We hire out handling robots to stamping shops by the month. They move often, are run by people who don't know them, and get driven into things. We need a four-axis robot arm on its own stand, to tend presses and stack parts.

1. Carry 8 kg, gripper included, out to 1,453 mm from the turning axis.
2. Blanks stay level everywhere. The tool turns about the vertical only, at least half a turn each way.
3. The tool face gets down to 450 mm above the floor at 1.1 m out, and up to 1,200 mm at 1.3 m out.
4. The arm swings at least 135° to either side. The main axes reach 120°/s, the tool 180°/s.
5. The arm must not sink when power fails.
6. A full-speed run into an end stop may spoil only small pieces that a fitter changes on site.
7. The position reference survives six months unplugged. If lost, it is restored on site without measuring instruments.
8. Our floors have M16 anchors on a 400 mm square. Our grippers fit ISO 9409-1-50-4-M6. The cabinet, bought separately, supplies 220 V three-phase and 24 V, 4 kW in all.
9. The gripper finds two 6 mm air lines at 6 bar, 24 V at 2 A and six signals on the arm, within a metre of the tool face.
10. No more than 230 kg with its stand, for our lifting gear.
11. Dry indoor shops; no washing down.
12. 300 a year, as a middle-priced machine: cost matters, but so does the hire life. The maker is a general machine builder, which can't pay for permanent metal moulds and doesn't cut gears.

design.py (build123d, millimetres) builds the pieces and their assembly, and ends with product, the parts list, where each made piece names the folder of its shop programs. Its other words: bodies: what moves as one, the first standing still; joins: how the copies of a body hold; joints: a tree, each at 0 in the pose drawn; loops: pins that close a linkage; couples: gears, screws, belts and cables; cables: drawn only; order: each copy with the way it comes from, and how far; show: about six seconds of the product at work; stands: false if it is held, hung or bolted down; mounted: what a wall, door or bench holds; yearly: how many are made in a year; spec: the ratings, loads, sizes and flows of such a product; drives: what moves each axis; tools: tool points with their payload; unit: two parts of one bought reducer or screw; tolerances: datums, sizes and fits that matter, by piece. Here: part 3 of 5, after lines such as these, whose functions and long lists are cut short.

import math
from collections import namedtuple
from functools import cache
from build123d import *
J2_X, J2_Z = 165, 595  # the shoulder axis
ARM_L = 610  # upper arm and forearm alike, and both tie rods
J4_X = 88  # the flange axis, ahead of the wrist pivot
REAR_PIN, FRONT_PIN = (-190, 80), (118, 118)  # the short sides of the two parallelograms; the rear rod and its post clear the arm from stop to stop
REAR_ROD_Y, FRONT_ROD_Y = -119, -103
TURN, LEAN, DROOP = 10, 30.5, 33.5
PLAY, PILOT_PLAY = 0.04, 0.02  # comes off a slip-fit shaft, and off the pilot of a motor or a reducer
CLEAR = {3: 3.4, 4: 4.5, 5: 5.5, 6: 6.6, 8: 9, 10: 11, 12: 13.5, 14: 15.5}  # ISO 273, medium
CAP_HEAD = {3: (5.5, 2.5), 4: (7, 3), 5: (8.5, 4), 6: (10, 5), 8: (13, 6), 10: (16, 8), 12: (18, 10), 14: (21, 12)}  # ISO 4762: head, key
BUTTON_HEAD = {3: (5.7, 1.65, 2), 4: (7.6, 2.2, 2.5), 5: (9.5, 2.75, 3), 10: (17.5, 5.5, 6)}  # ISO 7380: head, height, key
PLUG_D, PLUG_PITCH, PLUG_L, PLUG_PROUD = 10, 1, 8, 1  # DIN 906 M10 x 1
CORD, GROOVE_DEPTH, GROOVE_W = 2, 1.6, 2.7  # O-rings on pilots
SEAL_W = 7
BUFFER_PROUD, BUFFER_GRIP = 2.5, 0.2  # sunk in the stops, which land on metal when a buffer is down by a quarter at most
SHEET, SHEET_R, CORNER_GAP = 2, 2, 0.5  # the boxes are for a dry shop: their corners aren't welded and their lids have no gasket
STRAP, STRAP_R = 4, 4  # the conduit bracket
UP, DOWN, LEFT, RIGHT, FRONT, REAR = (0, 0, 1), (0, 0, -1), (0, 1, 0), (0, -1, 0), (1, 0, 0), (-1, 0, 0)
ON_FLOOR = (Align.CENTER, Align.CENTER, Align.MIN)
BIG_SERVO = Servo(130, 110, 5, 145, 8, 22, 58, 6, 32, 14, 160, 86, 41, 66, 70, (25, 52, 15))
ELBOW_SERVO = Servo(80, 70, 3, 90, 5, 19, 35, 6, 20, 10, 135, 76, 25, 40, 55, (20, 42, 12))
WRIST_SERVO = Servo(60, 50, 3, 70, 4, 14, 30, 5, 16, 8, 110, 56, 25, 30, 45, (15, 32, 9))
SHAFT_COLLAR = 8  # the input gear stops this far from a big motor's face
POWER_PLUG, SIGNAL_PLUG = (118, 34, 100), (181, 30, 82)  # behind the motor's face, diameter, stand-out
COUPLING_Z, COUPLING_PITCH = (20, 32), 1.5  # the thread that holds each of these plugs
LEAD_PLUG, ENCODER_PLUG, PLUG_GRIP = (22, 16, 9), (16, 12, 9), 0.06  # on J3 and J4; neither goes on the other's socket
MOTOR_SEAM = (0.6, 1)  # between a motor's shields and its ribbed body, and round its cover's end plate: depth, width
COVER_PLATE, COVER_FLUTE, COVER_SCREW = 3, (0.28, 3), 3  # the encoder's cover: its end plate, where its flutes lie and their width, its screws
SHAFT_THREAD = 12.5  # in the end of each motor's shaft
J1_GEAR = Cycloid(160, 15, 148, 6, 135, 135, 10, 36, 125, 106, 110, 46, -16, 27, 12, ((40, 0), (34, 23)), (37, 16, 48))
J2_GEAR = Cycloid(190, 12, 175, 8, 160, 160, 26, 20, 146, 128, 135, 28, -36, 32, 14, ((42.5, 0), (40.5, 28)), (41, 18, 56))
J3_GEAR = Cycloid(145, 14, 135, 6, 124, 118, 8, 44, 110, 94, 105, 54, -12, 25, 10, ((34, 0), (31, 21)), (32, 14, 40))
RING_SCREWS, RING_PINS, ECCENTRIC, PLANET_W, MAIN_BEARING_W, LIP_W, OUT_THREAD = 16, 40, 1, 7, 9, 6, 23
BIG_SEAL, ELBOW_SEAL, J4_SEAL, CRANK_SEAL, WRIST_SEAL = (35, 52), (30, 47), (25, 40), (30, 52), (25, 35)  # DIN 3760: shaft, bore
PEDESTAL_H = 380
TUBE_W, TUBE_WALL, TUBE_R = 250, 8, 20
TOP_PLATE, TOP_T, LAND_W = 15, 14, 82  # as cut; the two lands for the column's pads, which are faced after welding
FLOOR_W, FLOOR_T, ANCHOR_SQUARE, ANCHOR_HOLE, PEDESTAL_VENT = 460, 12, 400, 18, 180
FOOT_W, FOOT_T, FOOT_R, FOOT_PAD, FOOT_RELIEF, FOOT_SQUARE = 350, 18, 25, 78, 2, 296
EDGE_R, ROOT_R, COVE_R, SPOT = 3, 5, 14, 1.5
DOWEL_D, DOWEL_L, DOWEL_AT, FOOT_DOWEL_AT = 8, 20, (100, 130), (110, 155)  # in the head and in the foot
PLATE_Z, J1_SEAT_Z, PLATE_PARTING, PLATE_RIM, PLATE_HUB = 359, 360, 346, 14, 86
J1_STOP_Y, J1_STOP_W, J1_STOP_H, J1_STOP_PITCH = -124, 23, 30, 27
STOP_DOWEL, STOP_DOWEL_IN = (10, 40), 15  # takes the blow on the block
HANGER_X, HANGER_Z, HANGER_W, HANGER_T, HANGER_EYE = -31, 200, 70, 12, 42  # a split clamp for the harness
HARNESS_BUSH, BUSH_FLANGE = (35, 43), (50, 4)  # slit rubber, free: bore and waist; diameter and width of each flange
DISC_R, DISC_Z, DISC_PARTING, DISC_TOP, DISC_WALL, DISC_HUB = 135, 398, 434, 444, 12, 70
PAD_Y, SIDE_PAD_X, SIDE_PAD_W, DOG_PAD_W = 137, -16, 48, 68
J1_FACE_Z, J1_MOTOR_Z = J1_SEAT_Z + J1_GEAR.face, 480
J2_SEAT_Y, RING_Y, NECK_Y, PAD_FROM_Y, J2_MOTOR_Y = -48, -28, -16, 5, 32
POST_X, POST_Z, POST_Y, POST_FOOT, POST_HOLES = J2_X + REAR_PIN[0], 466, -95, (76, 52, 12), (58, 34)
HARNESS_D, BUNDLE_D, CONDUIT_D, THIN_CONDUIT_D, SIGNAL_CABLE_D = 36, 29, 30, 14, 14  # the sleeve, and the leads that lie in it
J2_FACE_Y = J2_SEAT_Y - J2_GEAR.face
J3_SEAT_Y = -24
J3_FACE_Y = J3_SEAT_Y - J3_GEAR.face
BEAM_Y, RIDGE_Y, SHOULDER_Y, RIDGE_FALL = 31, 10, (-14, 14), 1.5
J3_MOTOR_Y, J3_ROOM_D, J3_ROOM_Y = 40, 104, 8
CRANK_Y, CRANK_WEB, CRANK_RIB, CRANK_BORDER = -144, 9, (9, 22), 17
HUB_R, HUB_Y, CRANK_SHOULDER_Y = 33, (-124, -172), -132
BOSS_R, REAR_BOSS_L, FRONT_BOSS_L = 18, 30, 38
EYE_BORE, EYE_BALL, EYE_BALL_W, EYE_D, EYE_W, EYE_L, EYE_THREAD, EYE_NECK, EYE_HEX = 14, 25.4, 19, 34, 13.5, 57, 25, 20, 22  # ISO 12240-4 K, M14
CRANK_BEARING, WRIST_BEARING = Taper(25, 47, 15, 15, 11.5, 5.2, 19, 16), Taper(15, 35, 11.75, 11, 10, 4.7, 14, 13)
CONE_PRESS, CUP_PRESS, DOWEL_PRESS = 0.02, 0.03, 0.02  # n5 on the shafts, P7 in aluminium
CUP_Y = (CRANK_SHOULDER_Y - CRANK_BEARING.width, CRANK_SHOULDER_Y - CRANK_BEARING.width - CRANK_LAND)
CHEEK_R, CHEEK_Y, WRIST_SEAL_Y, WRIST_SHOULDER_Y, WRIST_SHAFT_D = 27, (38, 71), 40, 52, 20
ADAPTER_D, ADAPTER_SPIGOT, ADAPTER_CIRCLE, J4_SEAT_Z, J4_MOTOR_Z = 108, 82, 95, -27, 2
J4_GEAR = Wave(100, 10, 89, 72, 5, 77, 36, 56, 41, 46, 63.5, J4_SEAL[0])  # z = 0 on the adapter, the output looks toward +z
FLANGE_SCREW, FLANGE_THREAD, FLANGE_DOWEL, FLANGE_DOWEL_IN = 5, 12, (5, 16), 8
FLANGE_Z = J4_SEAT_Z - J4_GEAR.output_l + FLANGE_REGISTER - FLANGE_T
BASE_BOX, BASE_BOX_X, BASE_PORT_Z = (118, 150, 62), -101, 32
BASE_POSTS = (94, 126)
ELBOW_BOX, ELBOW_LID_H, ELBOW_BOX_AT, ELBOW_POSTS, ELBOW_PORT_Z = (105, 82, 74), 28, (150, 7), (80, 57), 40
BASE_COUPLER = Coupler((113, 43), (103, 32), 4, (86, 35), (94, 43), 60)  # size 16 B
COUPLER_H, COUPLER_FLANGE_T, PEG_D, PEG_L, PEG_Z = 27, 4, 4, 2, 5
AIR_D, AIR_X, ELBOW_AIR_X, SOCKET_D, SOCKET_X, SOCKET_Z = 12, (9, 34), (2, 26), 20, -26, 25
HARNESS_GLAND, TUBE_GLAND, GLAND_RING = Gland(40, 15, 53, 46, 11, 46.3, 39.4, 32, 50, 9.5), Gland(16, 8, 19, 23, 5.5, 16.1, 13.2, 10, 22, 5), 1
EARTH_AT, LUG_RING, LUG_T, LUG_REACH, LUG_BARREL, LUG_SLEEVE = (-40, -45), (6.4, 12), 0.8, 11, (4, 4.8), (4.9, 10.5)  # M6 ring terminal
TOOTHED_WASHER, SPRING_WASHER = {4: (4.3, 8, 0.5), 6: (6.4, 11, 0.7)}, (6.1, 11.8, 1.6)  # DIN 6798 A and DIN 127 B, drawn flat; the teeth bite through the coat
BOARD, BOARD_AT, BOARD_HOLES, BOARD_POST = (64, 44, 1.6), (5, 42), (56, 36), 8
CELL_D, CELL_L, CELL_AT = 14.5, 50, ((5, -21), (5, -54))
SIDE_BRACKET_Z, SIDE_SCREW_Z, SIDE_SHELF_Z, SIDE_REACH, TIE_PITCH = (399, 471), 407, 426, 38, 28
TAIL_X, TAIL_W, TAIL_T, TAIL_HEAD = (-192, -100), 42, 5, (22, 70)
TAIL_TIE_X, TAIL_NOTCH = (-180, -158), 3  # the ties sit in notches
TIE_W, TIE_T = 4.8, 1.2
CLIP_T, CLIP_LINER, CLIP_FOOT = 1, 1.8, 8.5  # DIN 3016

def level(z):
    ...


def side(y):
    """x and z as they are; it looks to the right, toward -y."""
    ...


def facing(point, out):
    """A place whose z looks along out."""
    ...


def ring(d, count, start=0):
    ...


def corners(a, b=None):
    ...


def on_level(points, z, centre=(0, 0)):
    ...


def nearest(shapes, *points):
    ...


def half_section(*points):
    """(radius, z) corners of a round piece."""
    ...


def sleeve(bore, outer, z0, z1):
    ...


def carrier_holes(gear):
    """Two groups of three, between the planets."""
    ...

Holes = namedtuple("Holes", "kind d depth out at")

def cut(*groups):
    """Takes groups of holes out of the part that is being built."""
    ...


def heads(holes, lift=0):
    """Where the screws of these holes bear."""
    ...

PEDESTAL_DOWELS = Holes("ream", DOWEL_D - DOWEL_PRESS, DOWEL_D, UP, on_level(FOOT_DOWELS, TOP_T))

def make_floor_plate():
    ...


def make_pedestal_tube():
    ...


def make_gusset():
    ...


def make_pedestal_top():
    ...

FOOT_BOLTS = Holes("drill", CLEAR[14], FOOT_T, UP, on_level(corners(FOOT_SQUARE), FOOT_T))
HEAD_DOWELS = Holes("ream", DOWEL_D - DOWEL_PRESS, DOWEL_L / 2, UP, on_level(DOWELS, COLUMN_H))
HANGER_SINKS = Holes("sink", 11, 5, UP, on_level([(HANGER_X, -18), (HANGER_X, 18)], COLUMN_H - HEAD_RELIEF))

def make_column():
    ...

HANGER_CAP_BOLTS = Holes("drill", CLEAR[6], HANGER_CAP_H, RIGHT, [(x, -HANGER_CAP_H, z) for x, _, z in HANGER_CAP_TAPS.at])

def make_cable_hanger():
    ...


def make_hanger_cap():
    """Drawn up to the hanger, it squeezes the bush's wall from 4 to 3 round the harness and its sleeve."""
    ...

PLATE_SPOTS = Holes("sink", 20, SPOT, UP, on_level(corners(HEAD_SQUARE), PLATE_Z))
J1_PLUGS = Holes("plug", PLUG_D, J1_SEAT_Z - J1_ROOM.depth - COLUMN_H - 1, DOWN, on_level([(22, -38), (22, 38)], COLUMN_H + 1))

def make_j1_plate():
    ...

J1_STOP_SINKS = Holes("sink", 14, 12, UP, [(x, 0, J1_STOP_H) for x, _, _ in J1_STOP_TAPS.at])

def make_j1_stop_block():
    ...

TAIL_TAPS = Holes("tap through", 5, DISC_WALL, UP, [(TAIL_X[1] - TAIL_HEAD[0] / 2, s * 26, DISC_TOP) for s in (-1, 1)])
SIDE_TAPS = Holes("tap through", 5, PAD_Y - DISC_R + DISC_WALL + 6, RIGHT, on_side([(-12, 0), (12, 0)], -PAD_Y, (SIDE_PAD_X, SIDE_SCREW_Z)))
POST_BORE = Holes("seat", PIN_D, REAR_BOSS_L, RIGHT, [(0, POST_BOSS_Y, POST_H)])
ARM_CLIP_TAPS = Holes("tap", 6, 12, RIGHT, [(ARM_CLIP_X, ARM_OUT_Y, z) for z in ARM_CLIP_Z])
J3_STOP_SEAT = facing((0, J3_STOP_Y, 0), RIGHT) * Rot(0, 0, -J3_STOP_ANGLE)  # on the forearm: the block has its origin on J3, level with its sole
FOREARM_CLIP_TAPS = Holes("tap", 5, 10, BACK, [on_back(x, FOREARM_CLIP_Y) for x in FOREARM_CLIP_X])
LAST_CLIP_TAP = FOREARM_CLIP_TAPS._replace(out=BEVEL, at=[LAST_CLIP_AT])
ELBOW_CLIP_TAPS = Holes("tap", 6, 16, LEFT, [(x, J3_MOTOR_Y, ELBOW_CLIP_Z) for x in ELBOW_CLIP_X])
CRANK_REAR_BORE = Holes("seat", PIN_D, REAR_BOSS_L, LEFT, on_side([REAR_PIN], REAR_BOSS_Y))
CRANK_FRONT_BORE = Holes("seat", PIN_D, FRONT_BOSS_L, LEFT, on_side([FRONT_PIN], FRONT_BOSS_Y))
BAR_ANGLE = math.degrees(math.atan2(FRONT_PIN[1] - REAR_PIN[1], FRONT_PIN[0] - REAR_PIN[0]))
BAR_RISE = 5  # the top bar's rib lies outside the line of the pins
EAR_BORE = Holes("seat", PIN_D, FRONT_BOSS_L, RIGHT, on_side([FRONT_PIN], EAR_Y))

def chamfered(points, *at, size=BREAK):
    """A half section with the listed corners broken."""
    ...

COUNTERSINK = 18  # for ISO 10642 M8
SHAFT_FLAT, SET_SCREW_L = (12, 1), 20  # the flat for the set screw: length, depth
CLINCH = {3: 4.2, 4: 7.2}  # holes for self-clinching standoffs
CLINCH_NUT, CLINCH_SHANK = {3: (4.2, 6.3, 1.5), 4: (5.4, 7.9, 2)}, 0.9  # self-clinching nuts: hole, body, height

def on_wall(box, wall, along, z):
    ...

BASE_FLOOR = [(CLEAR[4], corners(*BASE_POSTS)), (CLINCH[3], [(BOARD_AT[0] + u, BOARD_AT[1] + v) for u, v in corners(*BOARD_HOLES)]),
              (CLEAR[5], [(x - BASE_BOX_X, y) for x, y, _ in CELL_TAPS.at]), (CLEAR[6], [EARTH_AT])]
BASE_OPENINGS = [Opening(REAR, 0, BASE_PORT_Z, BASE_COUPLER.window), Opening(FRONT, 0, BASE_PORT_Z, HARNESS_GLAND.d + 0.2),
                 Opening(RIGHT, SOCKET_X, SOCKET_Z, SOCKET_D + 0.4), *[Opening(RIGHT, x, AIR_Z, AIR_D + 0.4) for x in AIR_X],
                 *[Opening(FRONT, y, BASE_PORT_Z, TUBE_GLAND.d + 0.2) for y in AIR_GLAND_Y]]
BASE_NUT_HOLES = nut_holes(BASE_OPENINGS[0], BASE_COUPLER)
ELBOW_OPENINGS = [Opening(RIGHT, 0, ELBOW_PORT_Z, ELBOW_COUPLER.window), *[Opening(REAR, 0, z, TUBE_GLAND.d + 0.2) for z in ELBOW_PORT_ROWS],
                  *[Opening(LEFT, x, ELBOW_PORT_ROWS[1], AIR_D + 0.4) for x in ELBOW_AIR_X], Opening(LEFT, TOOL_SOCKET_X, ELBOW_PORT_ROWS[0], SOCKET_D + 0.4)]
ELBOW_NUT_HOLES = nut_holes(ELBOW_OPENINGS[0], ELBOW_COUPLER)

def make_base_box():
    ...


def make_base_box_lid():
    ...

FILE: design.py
SIDE_CONDUIT_Y = -PAD_Y - SIDE_REACH + STRAP + CONDUIT_D / 2
SIDE_CONDUIT_Z = SIDE_BRACKET_Z[1] - CONDUIT_D / 2
TIE_SLOT = (TIE_W + 2, STRAP)
SIDE_SLOT_Z = SIDE_CONDUIT_Z - CONDUIT_D / 2 - TIE_T / 2

@cache
def make_conduit_bracket():
    """Drawn where it sits on the turret."""
    (z0, z1), y0, y1 = SIDE_BRACKET_Z, -PAD_Y, -PAD_Y - SIDE_REACH
    inner, outer = [(y0 - STRAP, SIDE_SHELF_Z - STRAP), (y1 + STRAP, SIDE_SHELF_Z)], [(y0, SIDE_SHELF_Z), (y1, SIDE_SHELF_Z - STRAP)]
    with BuildPart() as bracket:
        with BuildSketch(Plane.YZ.offset(SIDE_PAD_X)) as zed:
            Polygon((y0, z0), outer[0], inner[1], (y1 + STRAP, z1), (y1, z1), outer[1], inner[0], (y0 - STRAP, z0), align=None)
            fillet(nearest(zed.vertices(), *inner), STRAP_R)
            fillet(nearest(zed.vertices(), *outer), STRAP_R + STRAP)
        extrude(amount=SIDE_PAD_W / 2, both=True)
        with BuildSketch(side(y1)):
            with Locations(*[(SIDE_PAD_X + s * TIE_PITCH / 2, SIDE_SLOT_Z) for s in (-1, 1)]):
                SlotOverall(TIE_SLOT[0] + 1, TIE_SLOT[1])
        extrude(amount=-STRAP, mode=Mode.SUBTRACT)
        cut(Holes("drill", CLEAR[5], STRAP, LEFT, SIDE_TAPS.at))
    return bracket.part


@cache
def make_harness_bracket():
    with BuildPart() as bracket:
        with BuildSketch() as tee:
            with Locations((TAIL_X[1], 0)):
                Rectangle(TAIL_X[1] - TAIL_X[0], TAIL_W, align=(Align.MAX, Align.CENTER))
                Rectangle(*TAIL_HEAD, align=(Align.MAX, Align.CENTER))
            fillet(tee.vertices(), EDGE_R)
            with Locations(*[(x, s * TAIL_W / 2) for x in TAIL_TIE_X for s in (1, -1)]):
                Rectangle(TIE_SLOT[0], 2 * TAIL_NOTCH, mode=Mode.SUBTRACT)
            with Locations(*[p[:2] for p in TAIL_TAPS.at]):
                Circle(CLEAR[5] / 2, mode=Mode.SUBTRACT)
        extrude(amount=TAIL_T)
    return bracket.part


@cache
def make_battery_board():
    with BuildPart() as board:
        with BuildSketch():
            Rectangle(*BOARD[:2])
            with Locations(*corners(*BOARD_HOLES)):
                Circle(1.6, mode=Mode.SUBTRACT)
        extrude(amount=BOARD[2])
    return board.part


# ---------------------------------------------------------------- bought: fasteners and seals
def with_socket(profile, key, top, depth):
    with BuildPart() as part:
        revolve(profile, Axis.Z)
        with BuildSketch(level(top)):
            RegularPolygon(key / 2, 6, major_radius=False)
        extrude(amount=-depth, mode=Mode.SUBTRACT)
    return part.part


def shank_of(d, length):
    return (0, -length), (0.42 * d, -length), (d / 2, 0.08 * d - length)


@cache
def make_cap_screw(d, length):
    r, key = CAP_HEAD[d][0] / 2, CAP_HEAD[d][1]
    return with_socket(half_section(*shank_of(d, length), (d / 2, 0), (r, 0), (r, 0.9 * d), (r - 0.1 * d, d), (0, d)), key, d, 0.55 * d)


@cache
def make_button_screw(d, length):
    head, h, key = BUTTON_HEAD[d]
    return with_socket(half_section(*shank_of(d, length), (d / 2, 0), (head / 2, 0), (head / 2, 0.2 * h), (0.4 * head, 0.7 * h), (0.25 * head, h), (0, h)), key, h, 0.6 * h)


@cache
def make_countersunk_screw():
    return with_socket(half_section(*shank_of(8, 20), (4, 4 - COUNTERSINK / 2), (COUNTERSINK / 2, 0), (0, 0)), 5, 0, 3.5)


@cache
def make_set_screw():
    return with_socket(half_section(*shank_of(8, SET_SCREW_L), (4, 0), (0, 0)), 4, 0, 4)


@cache
def make_grease_plug():
    top, tip = PLUG_D / 2 + PLUG_L / 64, PLUG_D / 2 - PLUG_L / 64  # the thread tapers 1 in 16
    return with_socket(chamfered([(0, -PLUG_L), (tip, -PLUG_L), (top, 0), (0, 0)], 1, 2, size=0.6), 5, 0, 4)


@cache
def make_ring(bore, outer, height):
    """Washers, shims and clinch standoffs."""
    with BuildPart() as part:
        revolve(sleeve(bore, outer, 0, height), Axis.Z)
    return part.part


@cache
def make_nut(d, flats, height):
    with BuildPart() as nut:
        with BuildSketch():
            RegularPolygon(flats / 2, 6, major_radius=False)
            Circle(d / 2, mode=Mode.SUBTRACT)
        extrude(amount=height)
    return nut.part


@cache
def make_clinch_nut(d):
    shank, body, height = CLINCH_NUT[d]
    with BuildPart() as nut:
        revolve(half_section((d / 2, -CLINCH_SHANK), (shank / 2, -CLINCH_SHANK), (shank / 2, 0), (body / 2, 0), (body / 2, height), (d / 2, height)), Axis.Z)
    return nut.part


@cache
def make_dowel(d, length):
    with BuildPart() as dowel:
        revolve(chamfered([(0, 0), (d / 2, 0), (d / 2, length), (0, length)], 1, 2, size=0.1 * d), Axis.Z)
    return dowel.part


@cache
def make_hex_spacer(height):
    with BuildPart() as spacer:
        with BuildSketch():
            RegularPolygon(3.5, 6, major_radius=False)
        extrude(amount=height)
        Cylinder(2, 8, align=(Align.CENTER, Align.CENTER, Align.MAX))
        cut(Holes("sink", 4, 10, UP, [(0, 0, height)]))
    return spacer.part


@cache
def make_buffer(d, length):
    """z = 0 at the mouth of its hole. The bore leaves it room to swell."""
    r, foot = (d + BUFFER_GRIP) / 2, BUFFER_PROUD - length
    with BuildPart() as buffer:
        revolve(chamfered([(d / 4, foot), (r, foot), (r, BUFFER_PROUD), (d / 4, BUFFER_PROUD)], 2), Axis.Z)
    return buffer.part


@cache
def make_harness_bush():
    """Its waist lies in the hanger's eye, from z = 0. It is drawn free, and shut; its mouths are rounded for the harness."""
    (bore, waist), rim, lip = (d / 2 for d in HARNESS_BUSH), BUSH_FLANGE[0] / 2, BUSH_FLANGE[1]
    with BuildPart() as bush:
        with BuildSketch(Plane.XZ) as section:
            Polygon((bore, -lip), (rim, -lip), (rim, 0), (waist, 0), (waist, HANGER_T), (rim, HANGER_T), (rim, HANGER_T + lip), (bore, HANGER_T + lip), align=None)
            fillet(section.vertices().group_by(Axis.X)[0], lip)
        revolve(axis=Axis.Z)
    return bush.part


@cache
def make_o_ring(bore, cord=CORD):
    with BuildPart() as o_ring:
        Torus((bore + cord) / 2, cord / 2)
    return o_ring.part


@cache
def make_lip_seal(shaft, bore, width=SEAL_W):
    """Air side on z = 0. The lip is drawn free: the shaft spreads it."""
    r, h = shaft / 2, (bore - shaft) / 2
    section = [(0.93, 0), (1, 0.1), (1, 0.9), (0.93, 1), (0.75, 1), (0.72, 0.3), (0.3, 0.3), (0.34, 0.9), (0.15, 0.95), (-0.12, 0.72), (0.16, 0.3), (0.2, 0)]
    with BuildPart() as seal:
        revolve(half_section(*[(r + a * h, b * width) for a, b in section]), Axis.Z)
    return seal.part


def raceway(bearing, z):
    """Radius of the outer ring's raceway, z from its back."""
    return (bearing.bore + bearing.outer) / 4 + 0.6 * bearing.roller + (z - bearing.width / 2) * math.tan(math.radians(bearing.angle))


@cache
def make_bearing_cup(bearing):
    with BuildPart() as cup:
        revolve(half_section((raceway(bearing, 0), 0), (bearing.outer / 2, 0), (bearing.outer / 2, bearing.cup_w), (raceway(bearing, bearing.cup_w), bearing.cup_w)), Axis.Z)
    return cup.part


@cache
def make_bearing_cone(bearing):
    """Inner ring and rollers; its back is at z = width."""
    front, low, high, lean = bearing.width - bearing.cone_w, 0.2 * bearing.width, 0.8 * bearing.width, math.radians(bearing.angle)
    track = [raceway(bearing, z) - 0.9 * bearing.roller / math.cos(lean) for z in (low, high)]
    with BuildPart() as cone:
        revolve(half_section((bearing.bore / 2, front), (track[0] + 0.6, front), (track[0] + 0.6, low - 0.8), (track[0], low), (track[1], high), (track[1] + 1.2, high + 0.8),
                             (track[1] + 1.2, bearing.width), (bearing.bore / 2, bearing.width)), Axis.Z)
        middle = raceway(bearing, bearing.width / 2) - (0.47 * bearing.roller + 0.03) / math.cos(lean)
        with Locations(*[Rot(0, 0, 360 * k / bearing.rollers) * Pos(middle, 0, bearing.width / 2) * Rot(0, bearing.angle, 0) for k in range(bearing.rollers)]):
            Cylinder(0.47 * bearing.roller, 0.5 * bearing.width)
    return cone.part


@cache
def make_rod_end():
    """The ball's bore is y, the shank points down."""
    with BuildPart() as eye:
        Cylinder(EYE_D / 2, EYE_W, rotation=(90, 0, 0))
        fillet(eye.edges().filter_by(GeomType.CIRCLE), 0.15 * EYE_W)
        with Locations((0, 0, -EYE_L)):
            Cylinder(EYE_NECK / 2, EYE_L - (EYE_BALL + EYE_D) / 4, align=ON_FLOOR)
            add(make_nut(EYE_BORE, EYE_HEX, 8))
        cut(Holes("sink", EYE_BORE, EYE_THREAD, DOWN, [(0, 0, -EYE_L)]),
            *[Holes("sink", 0.7 * EYE_BALL + 0.3 * EYE_D, EYE_W / 20, out, [(0, out[1] * EYE_W / 2, 0)]) for out in (LEFT, RIGHT)])
        Sphere(EYE_BALL / 2 + 0.03, mode=Mode.SUBTRACT)
    return eye.part


@cache
def make_rod_end_ball():
    with BuildPart() as ball:
        Sphere(EYE_BALL / 2)
        Box(EYE_BALL + 1, EYE_BALL_W, EYE_BALL + 1, mode=Mode.INTERSECT)
        Cylinder(EYE_BORE / 2, EYE_BALL_W, rotation=(90, 0, 0), mode=Mode.SUBTRACT)
    return ball.part


def clip_reach(d):
    return d / 2 + CLIP_FOOT


def clip_height(d):
    return d / 2 + CLIP_LINER + CLIP_T


@cache
def make_p_clip(d, width, screw):
    """The screw is on z, the bundle runs along y beside it."""
    with BuildPart() as clip:
        with BuildSketch(Plane.XZ):
            with Locations((-clip_reach(d), 0)):
                Rectangle(clip_reach(d) + width / 2, 2 * CLIP_T, align=(Align.MIN, Align.MIN))
            with Locations((-clip_reach(d), clip_height(d))):
                Circle(clip_height(d))
                Circle(d / 2 + CLIP_LINER, mode=Mode.SUBTRACT)
        extrude(amount=width / 2, both=True)
        fillet(clip.edges().filter_by(Axis.Z).group_by(Axis.X)[-1], 0.4 * width)
        cut(Holes("drill", screw + 0.4, 2 * CLIP_T, DOWN, [(0, 0, 0)]))
    return clip.part


@cache
def make_p_clip_liner(d, width):
    with BuildPart() as liner:
        with BuildSketch(Plane.XZ):
            with Locations((-clip_reach(d), clip_height(d))):
                Circle(d / 2 + CLIP_LINER)
                Circle(d / 2, mode=Mode.SUBTRACT)
        extrude(amount=width / 2 + 1, both=True)
    return liner.part


@cache
def make_cable_tie(d, width, drop, shoulder=0):
    """Drawn tight round a bundle of d on z and round its carrier, which is width wide and ends drop below the bundle's middle."""
    with BuildPart() as tie:
        with BuildSketch():
            for grow, mode in ((TIE_T, Mode.ADD), (0, Mode.SUBTRACT)):
                r, w = d / 2 + grow, width / 2 + grow
                Circle(r, mode=mode)
                knee = [(w, grow - shoulder)] if shoulder else []
                flank = [(r, grow * bool(shoulder)), *knee, (w, -drop - grow)]
                Polygon(*[(-x, y) for x, y in flank], *reversed(flank), align=None, mode=mode)
            with Locations((0, d / 2 + TIE_T / 2)):
                Rectangle(7, 5, align=(Align.CENTER, Align.MIN))
        extrude(amount=TIE_W / 2, both=True)
    return tie.part


# ---------------------------------------------------------------- bought: servo motors. z = 0 is the flange's face, the shaft looks toward +z
def screw_reliefs(servo):
    """The corners make way for the screws and the key."""
    relief = CAP_HEAD[servo.screw][0] / 2 + 2
    with BuildSketch(mode=Mode.PRIVATE) as reliefs:
        with PolarLocations(servo.circle / 2 + servo.frame / 4 - relief, 4, 45):
            SlotOverall(servo.frame / 2, 2 * relief)
    return reliefs.sketch


def servo_outline(servo, relieved=False, ribbed=False, inset=0):
    with BuildSketch() as outline:
        Rectangle(servo.frame - 2 * inset, servo.frame - 2 * inset)
        Circle(servo.circle / 2 + 0.09 * servo.frame, mode=Mode.INTERSECT)
        if relieved:
            add(screw_reliefs(servo), mode=Mode.SUBTRACT)
        if ribbed:
            with PolarLocations(servo.frame / 2, 4):
                with Locations(*[(0, s * k * servo.frame) for s in (-1, 1) for k in (0.19, 0.25)]):
                    Rectangle(2.4, servo.frame / 40, mode=Mode.SUBTRACT)
    return outline.sketch


def servo_bore(servo):
    return round(0.8 * servo.frame)


def servo_stations(servo):
    """Depths behind the face: stator, rear shield, brake, end of the shaft."""
    stator = servo.bearing[2] + servo.frame / 10 + 2
    shield = stator + servo.stack + servo.frame / 12
    return stator, shield, shield + servo.bearing[2] + 2, servo.body_l + 14


@cache
def make_servo_flange(servo):
    with BuildPart() as flange:
        extrude(servo_outline(servo), amount=-servo.flange_t)
        revolve(chamfered([(0, 0), ((servo.pilot - PILOT_PLAY) / 2, 0), ((servo.pilot - PILOT_PLAY) / 2, servo.pilot_h), (0, servo.pilot_h)], 2), Axis.Z)
        cut(Holes("drill", CLEAR[servo.screw], servo.flange_t, UP, on_level(ring(servo.circle, 4, 45), 0)),
            Holes("sink", servo.bearing[1], servo.flange_t, UP, [(0, 0, 0)]), Holes("sink", servo.bearing[0] + 1, servo.pilot_h, DOWN, [(0, 0, 0)]))
    return flange.part


@cache
def make_servo_housing(servo):
    _, shield, brake, _ = servo_stations(servo)
    with BuildPart() as housing:
        front, rear, (deep, wide) = 2 * servo.flange_t, servo.body_l - servo.flange_t / 2, MOTOR_SEAM
        extrude(level(-servo.flange_t) * servo_outline(servo, True), amount=servo.flange_t - front)  # the front shield
        extrude(level(-front) * servo_outline(servo, True, inset=deep), amount=-wide)
        extrude(level(-front - wide) * servo_outline(servo, True, True), amount=front + 2 * wide - rear)
        extrude(level(wide - rear) * servo_outline(servo, True, inset=deep), amount=-wide)
        extrude(level(-rear) * servo_outline(servo, True), amount=rear - servo.body_l)  # the rear shield
        r, seat = servo_bore(servo) / 2, servo.bearing[1] / 2
        revolve(half_section((0, 0), (r, 0), (r, -shield), (seat, -shield), (seat, -brake), (r, -brake), (r, 4 - servo.body_l), (seat, 4 - servo.body_l),
                             (seat, -servo.body_l), (0, -servo.body_l)), Axis.Z, mode=Mode.SUBTRACT)
    return housing.part


@cache
def make_servo_cover(servo):
    end, corner = -servo.body_l - servo.cap_l, min(0.6 * servo.cap, (servo.circle - CAP_HEAD[servo.screw][0]) / 2 - 2)
    with BuildPart() as cover:
        with BuildSketch(level(-servo.body_l)) as outline:
            Rectangle(servo.cap, servo.cap)
            Circle(0.6 * servo.cap, mode=Mode.INTERSECT)
        extrude(amount=-servo.cap_l)
        chamfer(cover.edges().group_by(Axis.Z)[0], 1.5)
        with BuildSketch(level(end + COVER_PLATE)):  # the end plate's seam
            Circle(servo.cap)
            add(offset(outline.sketch_local, -MOTOR_SEAM[0], mode=Mode.PRIVATE), mode=Mode.SUBTRACT)
        extrude(amount=MOTOR_SEAM[1], mode=Mode.SUBTRACT)
        if servo is BIG_SERVO:
            with BuildSketch(level(-servo.body_l)):
                with PolarLocations(servo.cap / 2, 4), GridLocations(0, 2 * COVER_FLUTE[0] * servo.cap, 1, 2):
                    Circle(COVER_FLUTE[1] / 2)
            extrude(amount=COVER_PLATE - servo.cap_l, mode=Mode.SUBTRACT)
        extrude(level(-servo.body_l) * screw_reliefs(servo), amount=servo.cap_l, dir=DOWN, mode=Mode.SUBTRACT)
        with Locations(*[facing(p, DOWN) for p in on_level(ring(2 * (corner - 2 * COVER_SCREW), 4, 45), end)]):  # the heads of the motor's own screws
            add(make_button_screw(COVER_SCREW, COVER_PLATE / 2))
        cut(Holes("sink", servo.cap - 8, servo.cap_l - 3, UP, [(0, 0, -servo.body_l)]))
    return cover.part


@cache
def make_servo_stator(servo):
    start, turns = servo_stations(servo)[0], servo.frame / 14
    r0, r1, end = servo.rotor / 2 + 0.6, servo_bore(servo) / 2, -start - servo.stack
    with BuildPart() as stator:  # the stack, with its end turns
        revolve(half_section((r0, -start), (r0 + 2, -start), (r0 + 2, turns - start), (r1 - 4, turns - start), (r1 - 4, -start), (r1, -start),
                             (r1, end), (r1 - 4, end), (r1 - 4, end - turns), (r0 + 2, end - turns), (r0 + 2, end), (r0, end)), Axis.Z)
    return stator.part


def key_place(servo):
    return facing((servo.shaft / 2 - servo.key / 2 - 0.5, 0, servo.shaft_l - 3 - servo.key_l / 2), FRONT) * Rot(0, 0, 90)


def end_screw(servo):
    return 5 if servo is BIG_SERVO else 4


@cache
def make_key(servo):
    with BuildPart() as key:  # DIN 6885 A
        with BuildSketch():
            SlotOverall(servo.key_l, servo.key)
        extrude(amount=servo.key)
        chamfer(key.faces().filter_by(Plane.XY).edges(), 0.3)
    return key.part


@cache
def make_servo_rotor(servo):
    start, _, _, end = servo_stations(servo)
    journal, tip = servo.bearing[0] / 2 - 0.03, servo.shaft / 2
    with BuildPart() as rotor:
        revolve(chamfered([(0, -end), (journal, -end), (journal, -start - servo.stack), (servo.rotor / 2, -start - servo.stack), (servo.rotor / 2, -start), (journal, -start),
                           (journal, servo.pilot_h), (tip, servo.pilot_h), (tip, servo.shaft_l), (0, servo.shaft_l)], 8), Axis.Z)
        with BuildSketch(Plane(key_place(servo))):
            SlotOverall(servo.key_l, servo.key)
        extrude(amount=servo.key, mode=Mode.SUBTRACT)
        cut(Holes("sink", end_screw(servo), SHAFT_THREAD, UP, [(0, 0, servo.shaft_l)]))
    return rotor.part


@cache
def make_ball_bearing(bore, outer, width):
    """Two rings and the cage between them, as one."""
    r0, r1, step = bore / 2, outer / 2, (outer - bore) / 7
    with BuildPart() as bearing:
        revolve(half_section((r0, 0), (r0 + step, 0), (r0 + step, 1), (r1 - step, 1), (r1 - step, 0), (r1, 0), (r1, width), (r1 - step, width),
                             (r1 - step, width - 1), (r0 + step, width - 1), (r0 + step, width), (r0, width)), Axis.Z)
    return bearing.part


@cache
def make_servo_brake(servo):
    with BuildPart() as brake:
        revolve(sleeve(servo.bearing[0] + 1, servo_bore(servo) - 6, 4 - servo.body_l, -servo_stations(servo)[2] - 1), Axis.Z)
    return brake.part


@cache
def make_servo_encoder(servo):
    with BuildPart() as encoder:
        revolve(sleeve(servo.bearing[0] + 0.5, servo.bearing[1] + 10, -servo.body_l - 18, -servo.body_l), Axis.Z)
    return encoder.part


@cache
def make_motor_socket(d):
    with BuildPart() as socket:
        Box(d + 2, d + 2, COUPLING_Z[0], align=ON_FLOOR)
        Cylinder(d / 2 - 3, COUPLING_Z[1], align=ON_FLOOR)
        cut(Holes("sink", d - 12, COUPLING_Z[1] - COUPLING_Z[0], UP, [(0, 0, COUPLING_Z[1])]))
        with Locations((d / 2 - 6, 0, COUPLING_Z[0])):
            Box(3, 2, COUPLING_Z[1] - COUPLING_Z[0], align=ON_FLOOR)  # the key
    return socket.part


@cache
def make_motor_plug(d, stand):
    """An angled plug with a coupling nut; its cable leaves toward -x."""
    r = d / 2
    with BuildPart() as plug:
        revolve(half_section((0, COUPLING_Z[1]), (r - 3, COUPLING_Z[1]), (r - 3, COUPLING_Z[0]), (r, COUPLING_Z[0]), (r, 30), (r + 1.5, 31), (r + 1.5, 44), (r - 2, 45), (r - 2, 50), (r, 51), (r, 56), (r - 3, 57), (r - 3, stand - r), (0, stand - r)), Axis.Z)
        with Locations((0, 0, stand - r)):
            Sphere(r - 2)
        with Locations(facing((0, 0, stand - r), REAR)):
            Cylinder(r - 4, d + 4, align=ON_FLOOR)
            with Locations((0, 0, r + 2)):
                Cylinder(r - 1, 10, align=ON_FLOOR)
    return plug.part


@cache
def make_lead_socket(size):
    with BuildPart() as socket:
        Box(size[1] - 4, size[0] - 4, 4, align=ON_FLOOR)
    return socket.part


@cache
def make_lead_plug(size):
    with BuildPart() as plug:
        Box(size[1], size[0], size[2], align=ON_FLOOR)
        fillet(plug.edges().group_by(Axis.Z)[-1], 2)
        Box(size[1] - 4 - PLUG_GRIP, size[0] - 4 - PLUG_GRIP, 4, align=ON_FLOOR, mode=Mode.SUBTRACT)
    return plug.part


# ---------------------------------------------------------------- bought: cycloidal reducers; teeth and lobes are plain rims
def o_ring_bore(pilot):
    return round(pilot - 2 * GROOVE_DEPTH)


def o_ring_groove(pilot, z):
    return sleeve(pilot - 2 * GROOVE_DEPTH, pilot + 1, z - GROOVE_W / 2, z + GROOVE_W / 2)


def gear_stations(gear):
    """Where the discs begin and end."""
    return MAIN_BEARING_W + 2 - gear.back, gear.nose - LIP_W - MAIN_BEARING_W - 2


def carrier_posts(gear, grow=0):
    x, width, length = gear.post
    with BuildSketch() as posts:
        with GridLocations(2 * x, 0, 2, 1):
            SlotOverall(length + 2 * grow, width + 2 * grow, rotation=90)
    return posts.sketch


def crank_places(gear):
    return [(0, gear.centres), (0, -gear.centres)]


@cache
def make_reducer_case(gear):
    (z0, z1), pilot, body, bore = gear_stations(gear), (gear.pilot - PILOT_PLAY) / 2, gear.body / 2, gear.bore / 2
    with BuildPart() as case:
        revolve(chamfered([(bore, -gear.back), (pilot, -gear.back), (pilot, 0), (gear.flange / 2, 0), (gear.flange / 2, gear.flange_t), (body, gear.flange_t), (body, gear.nose),
                           (bore, gear.nose), (bore, z1 + 1), (bore - 3, z1 + 1), (bore - 3, z0 - 1), (bore, z0 - 1)], 1, 3, 4, 6), Axis.Z)
        revolve(o_ring_groove(gear.pilot, -gear.back / 2), Axis.Z, mode=Mode.SUBTRACT)
        with BuildSketch(level(z0)):
            with PolarLocations(bore - 3, RING_PINS):
                Circle(2)
        extrude(amount=z1 - z0)
        cut(Holes("drill", CLEAR[gear.screw], gear.flange_t, DOWN, on_level(ring(gear.circle, RING_SCREWS), 0)))
    return case.part


@cache
def make_reducer_carrier(gear):
    """The output flange, two posts and the hold flange."""
    (z0, z1), r, hub, sun = gear_stations(gear), (gear.carrier - 2 * PLAY) / 2, (gear.hub - PILOT_PLAY) / 2, gear.centres / 2
    with BuildPart() as carrier:
        revolve(chamfered([(sun / 2 + 3, z1 + 1), (r, z1 + 1), (r, gear.nose + 1), (hub, gear.nose + 1), (hub, gear.face), (sun / 2 + 3, gear.face)], 4), Axis.Z)
        revolve(sleeve(gear.centres + 6, 2 * r, gear.tail, z0 - 1), Axis.Z)
        extrude(level(z0 - 1) * carrier_posts(gear), amount=z1 - z0 + 2)
        revolve(o_ring_groove(gear.hub, gear.face - 3), Axis.Z, mode=Mode.SUBTRACT)
        cranks = on_level(crank_places(gear), gear.face)
        cut(Holes("sink", 3 * sun + 2, PLANET_W + 2, UP, cranks), Holes("drill", sun - 2, gear.face - gear.tail, UP, cranks),
            Holes("sink", gear.out_screw, OUT_THREAD, UP, on_level(carrier_holes(gear), gear.face)))
    return carrier.part


def disc_width(gear):
    z0, z1 = gear_stations(gear)
    return (z1 - z0) / 2 - 0.5


@cache
def make_reducer_disc(gear):
    with BuildPart() as disc:
        with BuildSketch():
            Circle(gear.bore / 2 - 5.2 - ECCENTRIC)
            Circle(gear.centres / 4 + 4, mode=Mode.SUBTRACT)
            add(carrier_posts(gear, 2 * ECCENTRIC), mode=Mode.SUBTRACT)
            with Locations(*crank_places(gear)):
                Circle(gear.centres / 4 + 2, mode=Mode.SUBTRACT)
        extrude(amount=disc_width(gear))
    return disc.part


@cache
def make_reducer_crank(gear):
    """A crankshaft with its two eccentrics and its planet."""
    (z0, z1), sun = gear_stations(gear), gear.centres / 2
    with BuildPart() as crank:
        revolve(half_section((0, gear.tail), (sun / 2 - 1, gear.tail), (sun / 2 - 1, gear.face - 1 - PLANET_W), (1.5 * sun, gear.face - 1 - PLANET_W), (1.5 * sun, gear.face - 1), (0, gear.face - 1)), Axis.Z)
        with Locations((ECCENTRIC, 0, z0), (-ECCENTRIC, 0, z1 - disc_width(gear))):
            Cylinder(sun / 2 + 2, disc_width(gear), align=ON_FLOOR)
    return crank.part


# Each input gear is drawn in its motor's frame: sleeve diameter and start, the sun's far face, the end screw's length.
# The screw's head bears on that face, so only its clearance hole runs under the teeth: at module 1 the rims are 2.75 (J1, J3) and 4 (J2), for teeth 2.25 deep.
Input = namedtuple("Input", "servo gear sleeve start tip screw_l")
J1_INPUT = Input(BIG_SERVO, J1_GEAR, BIG_SEAL[0], SHAFT_COLLAR, J1_MOTOR_Z - J1_FACE_Z + 1 + PLANET_W, 35)
J2_INPUT = Input(BIG_SERVO, J2_GEAR, BIG_SEAL[0], SHAFT_COLLAR, J2_MOTOR_Y - J2_FACE_Y - 1, 60)
J3_INPUT = Input(ELBOW_SERVO, J3_GEAR, ELBOW_SEAL[0], ELBOW_SERVO.pilot_h + 0.5, J3_MOTOR_Y - J3_FACE_Y - 1, 90)


def keyed_bore(servo, start):
    cut(Holes("sink", servo.shaft + PLAY / 2, servo.shaft_l - start, DOWN, [(0, 0, start)]))
    reach = servo.shaft / 2 + servo.key / 2 - 0.2  # DIN 6885
    with Locations((0, 0, start)):
        Box(reach, servo.key, servo.shaft_l - start, align=(Align.MIN, Align.CENTER, Align.MIN), mode=Mode.SUBTRACT)
    with Locations((0, 0, servo.shaft_l - 2)):  # the slotting tool runs out in this groove
        Cylinder(reach + 0.5, 2, align=ON_FLOOR, mode=Mode.SUBTRACT)


@cache
def make_input_gear(drive):
    servo, sun, shoulder, screw = drive.servo, drive.gear.centres / 4 - 0.1, drive.servo.shaft_l + 4, end_screw(drive.servo)
    with BuildPart() as gear:
        revolve(chamfered([(0, drive.start), (drive.sleeve / 2, drive.start), (drive.sleeve / 2, shoulder), (sun, shoulder), (sun, drive.tip), (0, drive.tip)], 2, 4, size=1), Axis.Z)
        keyed_bore(servo, drive.start)
        cut(Holes("drill", CLEAR[screw], drive.tip - servo.shaft_l, UP, [(0, 0, drive.tip)]))
    return gear.part


# ---------------------------------------------------------------- bought: strain wave unit; teeth are plain rims
SPLINE_W, CUP_END, ROLLER_RING_Z, J4_END_SCREW_Z = 10, 24, 25, WRIST_SERVO.shaft_l + 3
J4_MOTOR_TO_SEAT = J4_MOTOR_Z - J4_SEAT_Z


@cache
def make_wave_case():
    """The circular spline, with the barrel that carries the output bearing."""
    g, pilot, teeth = J4_GEAR, (J4_GEAR.pilot - PILOT_PLAY) / 2, J4_GEAR.pitch / 2 + 0.5
    with BuildPart() as case:
        revolve(chamfered([(teeth, -g.pilot_h), (pilot, -g.pilot_h), (pilot, 0), (g.flange / 2, 0), (g.flange / 2, g.flange_t), (g.body / 2, g.flange_t), (g.body / 2, g.body_l),
                           (g.output / 2 + 0.5, g.body_l), (g.output / 2 + 0.5, g.body_l - 2), (teeth + 3, g.body_l - 2), (teeth + 3, SPLINE_W), (teeth, SPLINE_W)], 1, 4, 6), Axis.Z)
        revolve(o_ring_groove(g.pilot, -g.pilot_h / 2 + 0.2), Axis.Z, mode=Mode.SUBTRACT)
        with BuildSketch(level(g.body_l)):  # the heads of the unit's own screws
            with PolarLocations(g.body / 2 - 4, 8):
                Circle(2.75)
        extrude(amount=2)
        cut(Holes("drill", CLEAR[4], g.flange_t, DOWN, on_level(ring(g.circle, 8, 22.5), 0)))
    return case.part


@cache
def make_flexspline():
    """The cup, with the output hub."""
    g, r, hub = J4_GEAR, J4_GEAR.pitch / 2, (J4_GEAR.output - 2 * PLAY) / 2
    with BuildPart() as cup:
        revolve(chamfered([(0, CUP_END - 0.6), (r - 0.6, CUP_END - 0.6), (r - 0.6, 0), (r + 0.3, 0), (r + 0.3, SPLINE_W), (r, SPLINE_W), (r, CUP_END), (hub, CUP_END), (hub, g.output_l), (0, g.output_l)], 8), Axis.Z)
        cut(Holes("sink", FLANGE_SCREW, FLANGE_THREAD, UP, on_level(ring(g.out_circle, 8, 22.5), g.output_l)),
            Holes("sink", FLANGE_DOWEL[0] - DOWEL_PRESS, FLANGE_DOWEL_IN, UP, [(-g.out_circle / 2, 0, g.output_l)]))
    return cup.part


@cache
def make_wave_generator():
    """In the motor's frame. The hub's long cone opens the seal's lip."""
    start, plug, r = WRIST_SERVO.pilot_h + 0.5, J4_MOTOR_TO_SEAT, J4_GEAR.pitch / 2 - 0.7
    with BuildPart() as generator:
        revolve(half_section((0, start), (J4_GEAR.hub / 2 - 1.2, start), (J4_GEAR.hub / 2, start + 3.5), (J4_GEAR.hub / 2, plug), (r, plug), (r, plug + SPLINE_W - 1), (0, plug + SPLINE_W - 1)), Axis.Z)
        keyed_bore(WRIST_SERVO, start)
        end = [(0, 0, plug + SPLINE_W - 1)]
        cut(Holes("drill", CLEAR[4], SPLINE_W, UP, end), Holes("sink", 8, end[0][2] - J4_END_SCREW_Z, UP, end))
    return generator.part


# ---------------------------------------------------------------- bought: connectors and cells. z = 0 is the wall's outside
def pegs(coupler, z):
    with Locations(*[facing((s * (coupler.body[0] / 2 - 1), 0, z), (s, 0, 0)) for s in (1, -1)]):
        Cylinder(PEG_D / 2, PEG_L + 1, align=ON_FLOOR)


@cache
def make_coupler_housing(coupler):
    with BuildPart() as housing:
        with BuildSketch():
            RectangleRounded(*coupler.flange, 4)
            with Locations(*corners(*coupler.holes)):
                Circle(CLEAR[coupler.screw] / 2, mode=Mode.SUBTRACT)
        extrude(amount=COUPLER_FLANGE_T)
        with BuildSketch():
            RectangleRounded(*coupler.body, 5)
        extrude(amount=COUPLER_H)
        with BuildSketch():  # the keyed insert stands up into the hood
            Rectangle(coupler.body[0] - 12, coupler.body[1] - 14)
        extrude(amount=COUPLER_H + 8)
        cut(Holes("sink", 24, COUPLER_H - 6, DOWN, [(0, 0, 0)]))
        pegs(coupler, COUPLER_H - PEG_Z)
    return housing.part


@cache
def make_coupler_lever(coupler):
    """The locking clip; its slots take the pegs of housing and hood."""
    length, width = coupler.body
    with BuildPart() as lever:
        with BuildSketch(level(COUPLER_H - 9)):
            with Locations((0, 2.5)):
                RectangleRounded(length + 2 * PEG_L, width + 5, 2)
            with Locations((0, -2)):
                Rectangle(length, width + 4, mode=Mode.SUBTRACT)
        extrude(amount=18)
        with BuildSketch(Plane.YZ):
            with Locations(*[((PEG_D - width) / 2 - 2, COUPLER_H + s * PEG_Z) for s in (1, -1)]):
                SlotOverall(width + 4, PEG_D)
        extrude(amount=length, both=True, mode=Mode.SUBTRACT)
    return lever.part


@cache
def make_coupler_hood(coupler, cable, angled):
    with BuildPart() as hood:
        with BuildSketch(level(COUPLER_H)):
            RectangleRounded(*coupler.body, 5)
        extrude(amount=coupler.hood_h, taper=3)
        fillet(hood.edges().group_by(Axis.Z)[-1], 3 if angled else 1.5)
        top, r = COUPLER_H + coupler.hood_h, cable / 2 + 4
        if angled:
            with Locations((-8, 0, top)):
                Sphere(r + 1)
        with Locations(facing((-8, 0, top), REAR) if angled else Pos(0, 0, top)):
            Cylinder(r - 2, 40, align=ON_FLOOR)
            with Locations((0, 0, 24 if angled else 6)):
                Cylinder(r, 14, align=ON_FLOOR)
        pegs(coupler, COUPLER_H + PEG_Z)
        add(make_coupler_housing(coupler), mode=Mode.SUBTRACT)
    return hood.part


@cache
def make_bulkhead(thread, cable, flats, stand):
    """Air fittings and round sockets: a thread through the wall, a hexagon and a collar."""
    with BuildPart() as fitting:
        add(make_nut(cable, flats, 5))
        r = flats / 2 - 0.5
        revolve(half_section((cable / 2, -SHEET - 7), (thread / 2, -SHEET - 7), (thread / 2, 0), (thread / 2, 8), (r, 8), (r, stand - 4), (r - 2, stand), (cable / 2, stand)), Axis.Z)
    return fitting.part


def gland_hexagon(flats, z, height):
    with BuildPart(mode=Mode.PRIVATE) as hexagon:
        revolve(chamfered([(0, z), (0.578 * flats, z), (0.578 * flats, z + height), (0, z + height)], 2, size=0.05 * flats), Axis.Z)
        with BuildSketch(level(z)):
            RegularPolygon(flats / 2, 6, major_radius=False)
        extrude(amount=height, mode=Mode.INTERSECT)
    return hexagon.part


@cache
def make_gland_body(g):
    r, top, end, bore = g.d / 2, 0.66 * g.height, GLAND_RING - g.thread_l, g.cable / 2 + 0.4
    with BuildPart() as body:
        add(gland_hexagon(g.flats, GLAND_RING, g.hex_top - GLAND_RING))
        revolve(half_section((0, end), (r - 0.7, end), (r, end + 0.7), (r, GLAND_RING + 0.5), (g.neck / 2, GLAND_RING + 0.5), (g.neck / 2, top), (0, top)), Axis.Z)
        revolve(half_section((0, end), (bore, end), (bore, g.hex_top), (g.seal / 2, g.hex_top), (g.seal / 2, top), (0, top)), Axis.Z, mode=Mode.SUBTRACT)
    return body.part


@cache
def make_gland_seal(g):
    bore, outer, lip = g.cable / 2, g.seal / 2 - 0.05, 0.93 * g.height
    squeeze = 0.15 * (outer - bore)  # by the cone of the dome nut
    with BuildPart() as seal:  # with the ring under the hexagon
        revolve(half_section((bore, g.hex_top), (outer, g.hex_top), (outer, 0.75 * g.height), (bore + 0.7 + squeeze, lip), (bore, lip)), Axis.Z)
        revolve(sleeve(g.d + 0.2, g.flats, 0, GLAND_RING), Axis.Z)
    return seal.part


@cache
def make_gland_dome(g):
    low, mouth, rim, neck, h = g.hex_top + 1, g.cable / 2 + 0.7, 0.48 * g.flats, g.neck / 2 + 0.05, g.height
    with BuildPart() as dome:
        add(gland_hexagon(g.flats, low, 0.64 * h - low))
        with BuildSketch(Plane.XZ):
            with BuildLine():
                Polyline((mouth + 0.5, h), (0, h), (0, low), (rim, low), (rim, 0.7 * h))
                RadiusArc((rim, 0.7 * h), (mouth + 0.5, h), -0.42 * g.flats)
            make_face()
        revolve(axis=Axis.Z)
        revolve(half_section((0, low), (neck, low), (neck, 0.67 * h), (g.seal / 2, 0.7 * h + 0.1), (mouth, 0.93 * h), (mouth, h), (0, h)), Axis.Z, mode=Mode.SUBTRACT)
    return dome.part


@cache
def make_gland_nut(g):
    with BuildPart() as nut:
        add(gland_hexagon(g.nut_flats, SHEET, g.nut_h), rotation=(180, 0, 0))
        Cylinder(g.d / 2 + 0.05, g.height, mode=Mode.SUBTRACT)
    return nut.part


def barrel(bore, outer, x):
    with BuildSketch(Plane.YZ.offset(x)) as tube:
        with Locations((0, LUG_BARREL[0] / 2)):
            Circle(outer / 2)
            Circle(bore / 2, mode=Mode.SUBTRACT)
    return tube.sketch


@cache
def make_earth_lug():
    with BuildPart() as lug:
        with BuildSketch():
            Circle(LUG_RING[1] / 2)
            Rectangle(LUG_REACH - 0.2, 0.85 * LUG_BARREL[0], align=(Align.MIN, Align.CENTER))
            Circle(LUG_RING[0] / 2, mode=Mode.SUBTRACT)
        extrude(amount=LUG_T)
        extrude(barrel(LUG_BARREL[0] - 2 * LUG_T, LUG_BARREL[0], LUG_REACH - LUG_T), amount=LUG_BARREL[1])
    return lug.part


@cache
def make_earth_lug_sleeve():
    with BuildPart() as lug_sleeve:
        extrude(barrel(LUG_BARREL[0] + 0.06, LUG_SLEEVE[0], LUG_REACH), amount=LUG_SLEEVE[1])
        fillet(lug_sleeve.edges().filter_by(GeomType.CIRCLE).group_by(Axis.X)[-1].sort_by(SortBy.RADIUS)[-1], 0.2)
    return lug_sleeve.part


@cache
def make_cell():
    with BuildPart() as cell:
        Cylinder(CELL_D / 2, CELL_L)
        fillet(cell.edges().filter_by(GeomType.CIRCLE), 1)
    return cell.part


BASE = Pos(0, 0, PEDESTAL_H) * Rot(0, 0, -90)
TURRET = BASE * Rot(0, 0, TURN)
ARM = TURRET * Pos(J2_X, 0, J2_Z) * Rot(0, LEAN, 0)
ELBOW = ARM * Pos(0, 0, ARM_L)
FOREARM = ELBOW * Rot(0, DROOP - LEAN, 0)
CRANK = ELBOW * Rot(0, -LEAN, 0)
WRIST = FOREARM * Pos(ARM_L, 0, 0) * Rot(0, -DROOP, 0)
J4 = WRIST * Pos(J4_X, 0, 0)
POST = TURRET * Pos(POST_X, POST_Y, POST_Z)
FLIP = Rot(180, 0, 0)

J1_CASE, J1_CARRIER = BASE * level(J1_SEAT_Z).location, TURRET * level(J1_SEAT_Z).location
J2_CASE, J2_CARRIER = TURRET * facing((J2_X, J2_SEAT_Y, J2_Z), RIGHT), ARM * facing((0, J2_SEAT_Y, 0), RIGHT)
J3_CASE, J3_CARRIER = FOREARM * facing((0, J3_SEAT_Y, 0), RIGHT), ELBOW * facing((0, J3_SEAT_Y, 0), RIGHT)
J4_CASE = J4 * facing((0, 0, J4_SEAT_Z), DOWN)
J1_MOTOR, J2_MOTOR = TURRET * facing((0, 0, J1_MOTOR_Z), DOWN), TURRET * facing((J2_X, J2_MOTOR_Y, J2_Z), RIGHT)
J3_MOTOR, J4_MOTOR = FOREARM * facing((0, J3_MOTOR_Y, 0), RIGHT), J4 * facing((0, 0, J4_MOTOR_Z), DOWN)
BIG_MOTORS = (J1_MOTOR, J2_MOTOR)
TOOL = J4 * Pos(0, 0, FLANGE_Z)

# A rod's frame lies in its first eye, with z along the pin toward the right and y along the rod.
REAR_ROD = TURRET * Pos(POST_X, REAR_ROD_Y, J2_Z + REAR_PIN[1]) * Rot(0, LEAN, 0) * facing((0, 0, 0), RIGHT)
FRONT_ROD = CRANK * Pos(FRONT_PIN[0], FRONT_ROD_Y, FRONT_PIN[1]) * Rot(0, 90 + DROOP, 0) * facing((0, 0, 0), RIGHT)
RODS, FAR_EYE, ALONG_ROD, ON_PIN = (REAR_ROD, FRONT_ROD), Pos(0, ARM_L, 0) * Rot(0, 0, 180), facing((0, 0, 0), LEFT), Rot(90, 0, 0)
# A pin's frame lies on its boss, with z toward the eye: post, crank rear, crank front, wrist.
PINS = [POST * heads(POST_BORE)[0], CRANK * heads(CRANK_REAR_BORE)[0], CRANK * heads(CRANK_FRONT_BORE)[0], WRIST * heads(EAR_BORE)[0]]
PIN_BACKS = [pin * Pos(0, 0, -length) * FLIP for pin, length in zip(PINS, (REAR_BOSS_L, REAR_BOSS_L, FRONT_BOSS_L, FRONT_BOSS_L))]
CRANK_BEARINGS = [CRANK * facing((0, y, 0), out) for y, out in zip(CUP_Y, (LEFT, RIGHT))]  # each on its cup's back
CHEEKS = [WRIST * Rot(0, 0, turn) * facing((0, 0, 0), RIGHT) for turn in (0, 180)]  # z outward: right, left
WRIST_BEARINGS = [cheek * Pos(0, 0, WRIST_SHOULDER_Y + WRIST_BEARING.width) * FLIP for cheek in CHEEKS]
CRANK_CAP, WRIST_CAPS = CRANK * facing((0, HUB_Y[1], 0), LEFT), [cheek * Pos(0, 0, CHEEK_Y[1]) * FLIP for cheek in CHEEKS]

PEDESTAL_TOP, J1_STOP_AT = BASE * Pos(0, 0, -TOP_T), BASE * Pos(0, J1_STOP_Y, J1_SEAT_Z)
HANGER, J3_STOP_AT = BASE * facing((HANGER_X - HANGER_T / 2, 0, HANGER_Z), FRONT), FOREARM * J3_STOP_SEAT
BOX = BASE * Pos(BASE_BOX_X, 0, FOOT_T)
JUNCTION = FOREARM * facing((ELBOW_BOX_AT[0], BEAM_Y, ELBOW_BOX_AT[1]), LEFT)
JUNCTION_LID = JUNCTION * Pos(0, 0, ELBOW_BOX[2] + ELBOW_LID_H) * FLIP
BASE_PORTS = [BOX * facing(on_wall(BASE_BOX, *o[:3]), o.wall) for o in BASE_OPENINGS]  # coupler, gland, signal socket, two air fittings, two glands
ELBOW_PORTS = [JUNCTION * facing(on_wall(ELBOW_BOX, *o[:3]), o.wall) for o in ELBOW_OPENINGS]  # coupler, two glands, two air fittings, tool socket
BASE_AIR_PORTS, ELBOW_AIR_PORTS, TOOL_PORT, TUBE_GLANDS = BASE_PORTS[3:5], ELBOW_PORTS[3:5], ELBOW_PORTS[5], ELBOW_PORTS[1:3] + BASE_PORTS[5:]
BASE_NUTS = [BOX * facing(on_wall(BASE_BOX, *o[:3]), o.wall) for o in BASE_NUT_HOLES]
ELBOW_NUTS = [JUNCTION * facing(on_wall(ELBOW_BOX, *o[:3]), o.wall) for o in ELBOW_NUT_HOLES]
INSIDE = Pos(0, 0, -SHEET) * FLIP
AIR_FITTING, SIGNAL_SOCKET = (AIR_D, 6, 14, 17), (SOCKET_D, 12, 24, 17)
BASE_SPACER, LID_STANDOFF, EARTH_WASHER = BASE_BOX[2] - SHEET, 30, (6.4, 12, 1.6)
LID_SPACER = ELBOW_BOX[2] + ELBOW_LID_H - SHEET - LID_STANDOFF
EARTH = BOX * Pos(*EARTH_AT, SHEET + TOOTHED_WASHER[6][2]) * Rot(0, 0, 90)  # under the lug
BOARD_PLACE = BOX * Pos(*BOARD_AT, BOARD_POST)
CELL_CLIPS = [BOX * Pos(x, y + clip_reach(CELL_D), SHEET) * Rot(0, 0, 90) for x, y in CELL_AT]
ARM_CLIPS, FOREARM_CLIPS = [ARM * p for p in heads(ARM_CLIP_TAPS)], [FOREARM * p * Rot(0, 0, -90) for p in heads(FOREARM_CLIP_TAPS) + heads(LAST_CLIP_TAP)]
ELBOW_CLIPS = [FOREARM * p * Rot(0, 0, 90) for p in heads(ELBOW_CLIP_TAPS)]
POWER_SOCKETS = [m * facing((0, -BIG_SERVO.frame / 2, -POWER_PLUG[0]), RIGHT) for m in BIG_MOTORS]
SIGNAL_SOCKETS = [m * facing((0, -BIG_SERVO.cap / 2, -SIGNAL_PLUG[0]), RIGHT) for m in BIG_MOTORS]
LEAD_SOCKETS = [m * facing((out[0] * w / 2, out[1] * w / 2, -z), out) for m, s, out in ((J3_MOTOR, ELBOW_SERVO, FRONT), (J4_MOTOR, WRIST_SERVO, RIGHT))
                for w, z in ((s.frame, s.body_l - LEAD_PLUG[0] / 2), (s.cap, s.body_l + s.cap_l / 2))]  # power and encoder of J3, then of J4

BAR = CRANK * Pos(REAR_PIN[0], CRANK_Y, REAR_PIN[1]) * Rot(0, -BAR_ANGLE, 0)  # x along the crank's top bar
BAR_TOP = BAR_RISE + CRANK_RIB[0] / 2
BAR_TIE_X, MOTOR_TIE_Z = (114, 162), (66, 86)
TAIL_Z = DISC_TOP + TAIL_T + HARNESS_D / 2
MOTOR_CONDUIT_X = WRIST_SERVO.frame / 2 + THIN_CONDUIT_D / 2


def point(place, at=(0, 0, 0)):
    return [round(v, 3) for v in (place * Pos(*at)).position]


def way(place, along=UP):
    return [round(v, 6) for v in (place * Pos(*along)).position - place.position]


def ring_heads(gear):
    return [Pos(x, y, gear.flange_t) for x, y in ring(gear.circle, RING_SCREWS)]


def motor_heads(servo):
    return [Pos(x, y, -servo.flange_t) * FLIP for x, y in ring(servo.circle, 4, 45)]


def motor_bearings(servo):
    return [Pos(0, 0, -servo.bearing[2]), Pos(0, 0, -servo_stations(servo)[1] - servo.bearing[2])]


def main_bearings(gear):
    z0, z1 = gear_stations(gear)
    return [Pos(0, 0, z0 - 1 - MAIN_BEARING_W), Pos(0, 0, z1 + 1)]


def discs(gear):
    z0, z1 = gear_stations(gear)
    return [Pos(ECCENTRIC, 0, z0), Pos(-ECCENTRIC, 0, z1 - disc_width(gear))]


def seal_in(seat):
    """The place of a lip seal, pressed home with its open side to the grease."""
    return heads(seat, SEAL_W - seat.depth)[0] * FLIP


if __name__ == "__main__":
    assembly = Compound(children=[
        Pos(0, 0, 0) * make_floor_plate(),  # Floor plate
        Pos(0, 0, FLOOR_T) * make_pedestal_tube(),  # Pedestal tube
        *[Rot(0, 0, 90 * k) * facing((TUBE_W / 2, FLOOR_T / 2, FLOOR_T), RIGHT) * make_gusset() for k in range(4)],  # Pedestal gusset
        PEDESTAL_TOP * make_pedestal_top(),  # Pedestal top
        *[PEDESTAL_TOP * p * make_dowel(DOWEL_D, DOWEL_L) for p in heads(PEDESTAL_DOWELS, -PEDESTAL_DOWELS.depth)],  # Foot dowel
        BASE * make_column(),  # Column
        *[BASE * p * make_ring(15, 28, 2.5) for p in heads(FOOT_BOLTS)],  # Foot washer
        *[BASE * p * make_cap_screw(14, 35) for p in heads(FOOT_BOLTS, 2.5)],  # Foot screw
        HANGER * make_cable_hanger(),  # Cable hanger
        HANGER * make_harness_bush(),  # Harness bush
        HANGER * make_hanger_cap(),  # Hanger cap
        *[HANGER * p * make_cap_screw(6, 40) for p in heads(HANGER_CAP_BOLTS)],  # Hanger cap screw
        *[BASE * p * make_cap_screw(6, 25) for p in heads(HANGER_SINKS, -HANGER_SINKS.depth)],  # Hanger screw
        *[BASE * p * make_dowel(DOWEL_D, DOWEL_L) for p in heads(HEAD_DOWELS, -DOWEL_L / 2)],  # Dowel
        BASE * make_j1_plate(),  # J1 plate
        *[BASE * p * make_cap_screw(12, 40) for p in heads(PLATE_SPOTS, -SPOT)],  # J1 plate screw
        *[BASE * p * make_grease_plug() for p in heads(J1_PLUGS, PLUG_PROUD)],  # J1 grease plug
        J1_STOP_AT * Pos(0, 0, -STOP_DOWEL_IN) * make_dowel(*STOP_DOWEL),  # Stop dowel
        J1_STOP_AT * make_j1_stop_block(),  # J1 stop block
        *[J1_STOP_AT * p * make_cap_screw(8, 30) for p in heads(J1_STOP_SINKS, -J1_STOP_SINKS.depth)],  # J1 stop screw

        BOX * make_base_box(),  # Base box
        *[BOX * Pos(x, y, SHEET) * make_hex_spacer(BASE_SPACER) for x, y in corners(*BASE_POSTS)],  # Box spacer
        BOX * Pos(0, 0, BASE_BOX[2]) * make_base_box_lid(),  # Base box lid
        *[BOX * Pos(x, y, BASE_BOX[2] + SHEET) * make_ring(*TOOTHED_WASHER[4]) for x, y in corners(*BASE_POSTS)],  # Lid toothed washer
        *[BOX * Pos(x, y, BASE_BOX[2] + SHEET + TOOTHED_WASHER[4][2]) * make_button_screw(4, 10) for x, y in corners(*BASE_POSTS)],  # Base lid screw
        *[BOX * Pos(x, y, 0) * make_ring(3, CLINCH[3], BOARD_POST) for x, y in BASE_FLOOR[1][1]],  # Board standoff
        BOARD_PLACE * make_battery_board(),  # Battery board
        *[BOARD_PLACE * Pos(x, y, BOARD[2]) * make_cap_screw(3, 8) for x, y in corners(*BOARD_HOLES)],  # Board screw
        *[p * facing((-clip_reach(CELL_D), 0, clip_height(CELL_D)), LEFT) * make_cell() for p in CELL_CLIPS],  # Encoder cell
        *[p * make_p_clip(CELL_D, 12, 5) for p in CELL_CLIPS],  # Cell clip
        *[p * make_p_clip_liner(CELL_D, 12) for p in CELL_CLIPS],  # Cell clip liner
        *[p * Pos(0, 0, 2 * CLIP_T) * make_cap_screw(5, 12) for p in CELL_CLIPS],  # Cell clip screw
        BASE_PORTS[0] * make_coupler_housing(BASE_COUPLER),  # Base connector
        BASE_PORTS[0] * Rot(0, 0, 180) * make_coupler_lever(BASE_COUPLER),  # Base connector clip
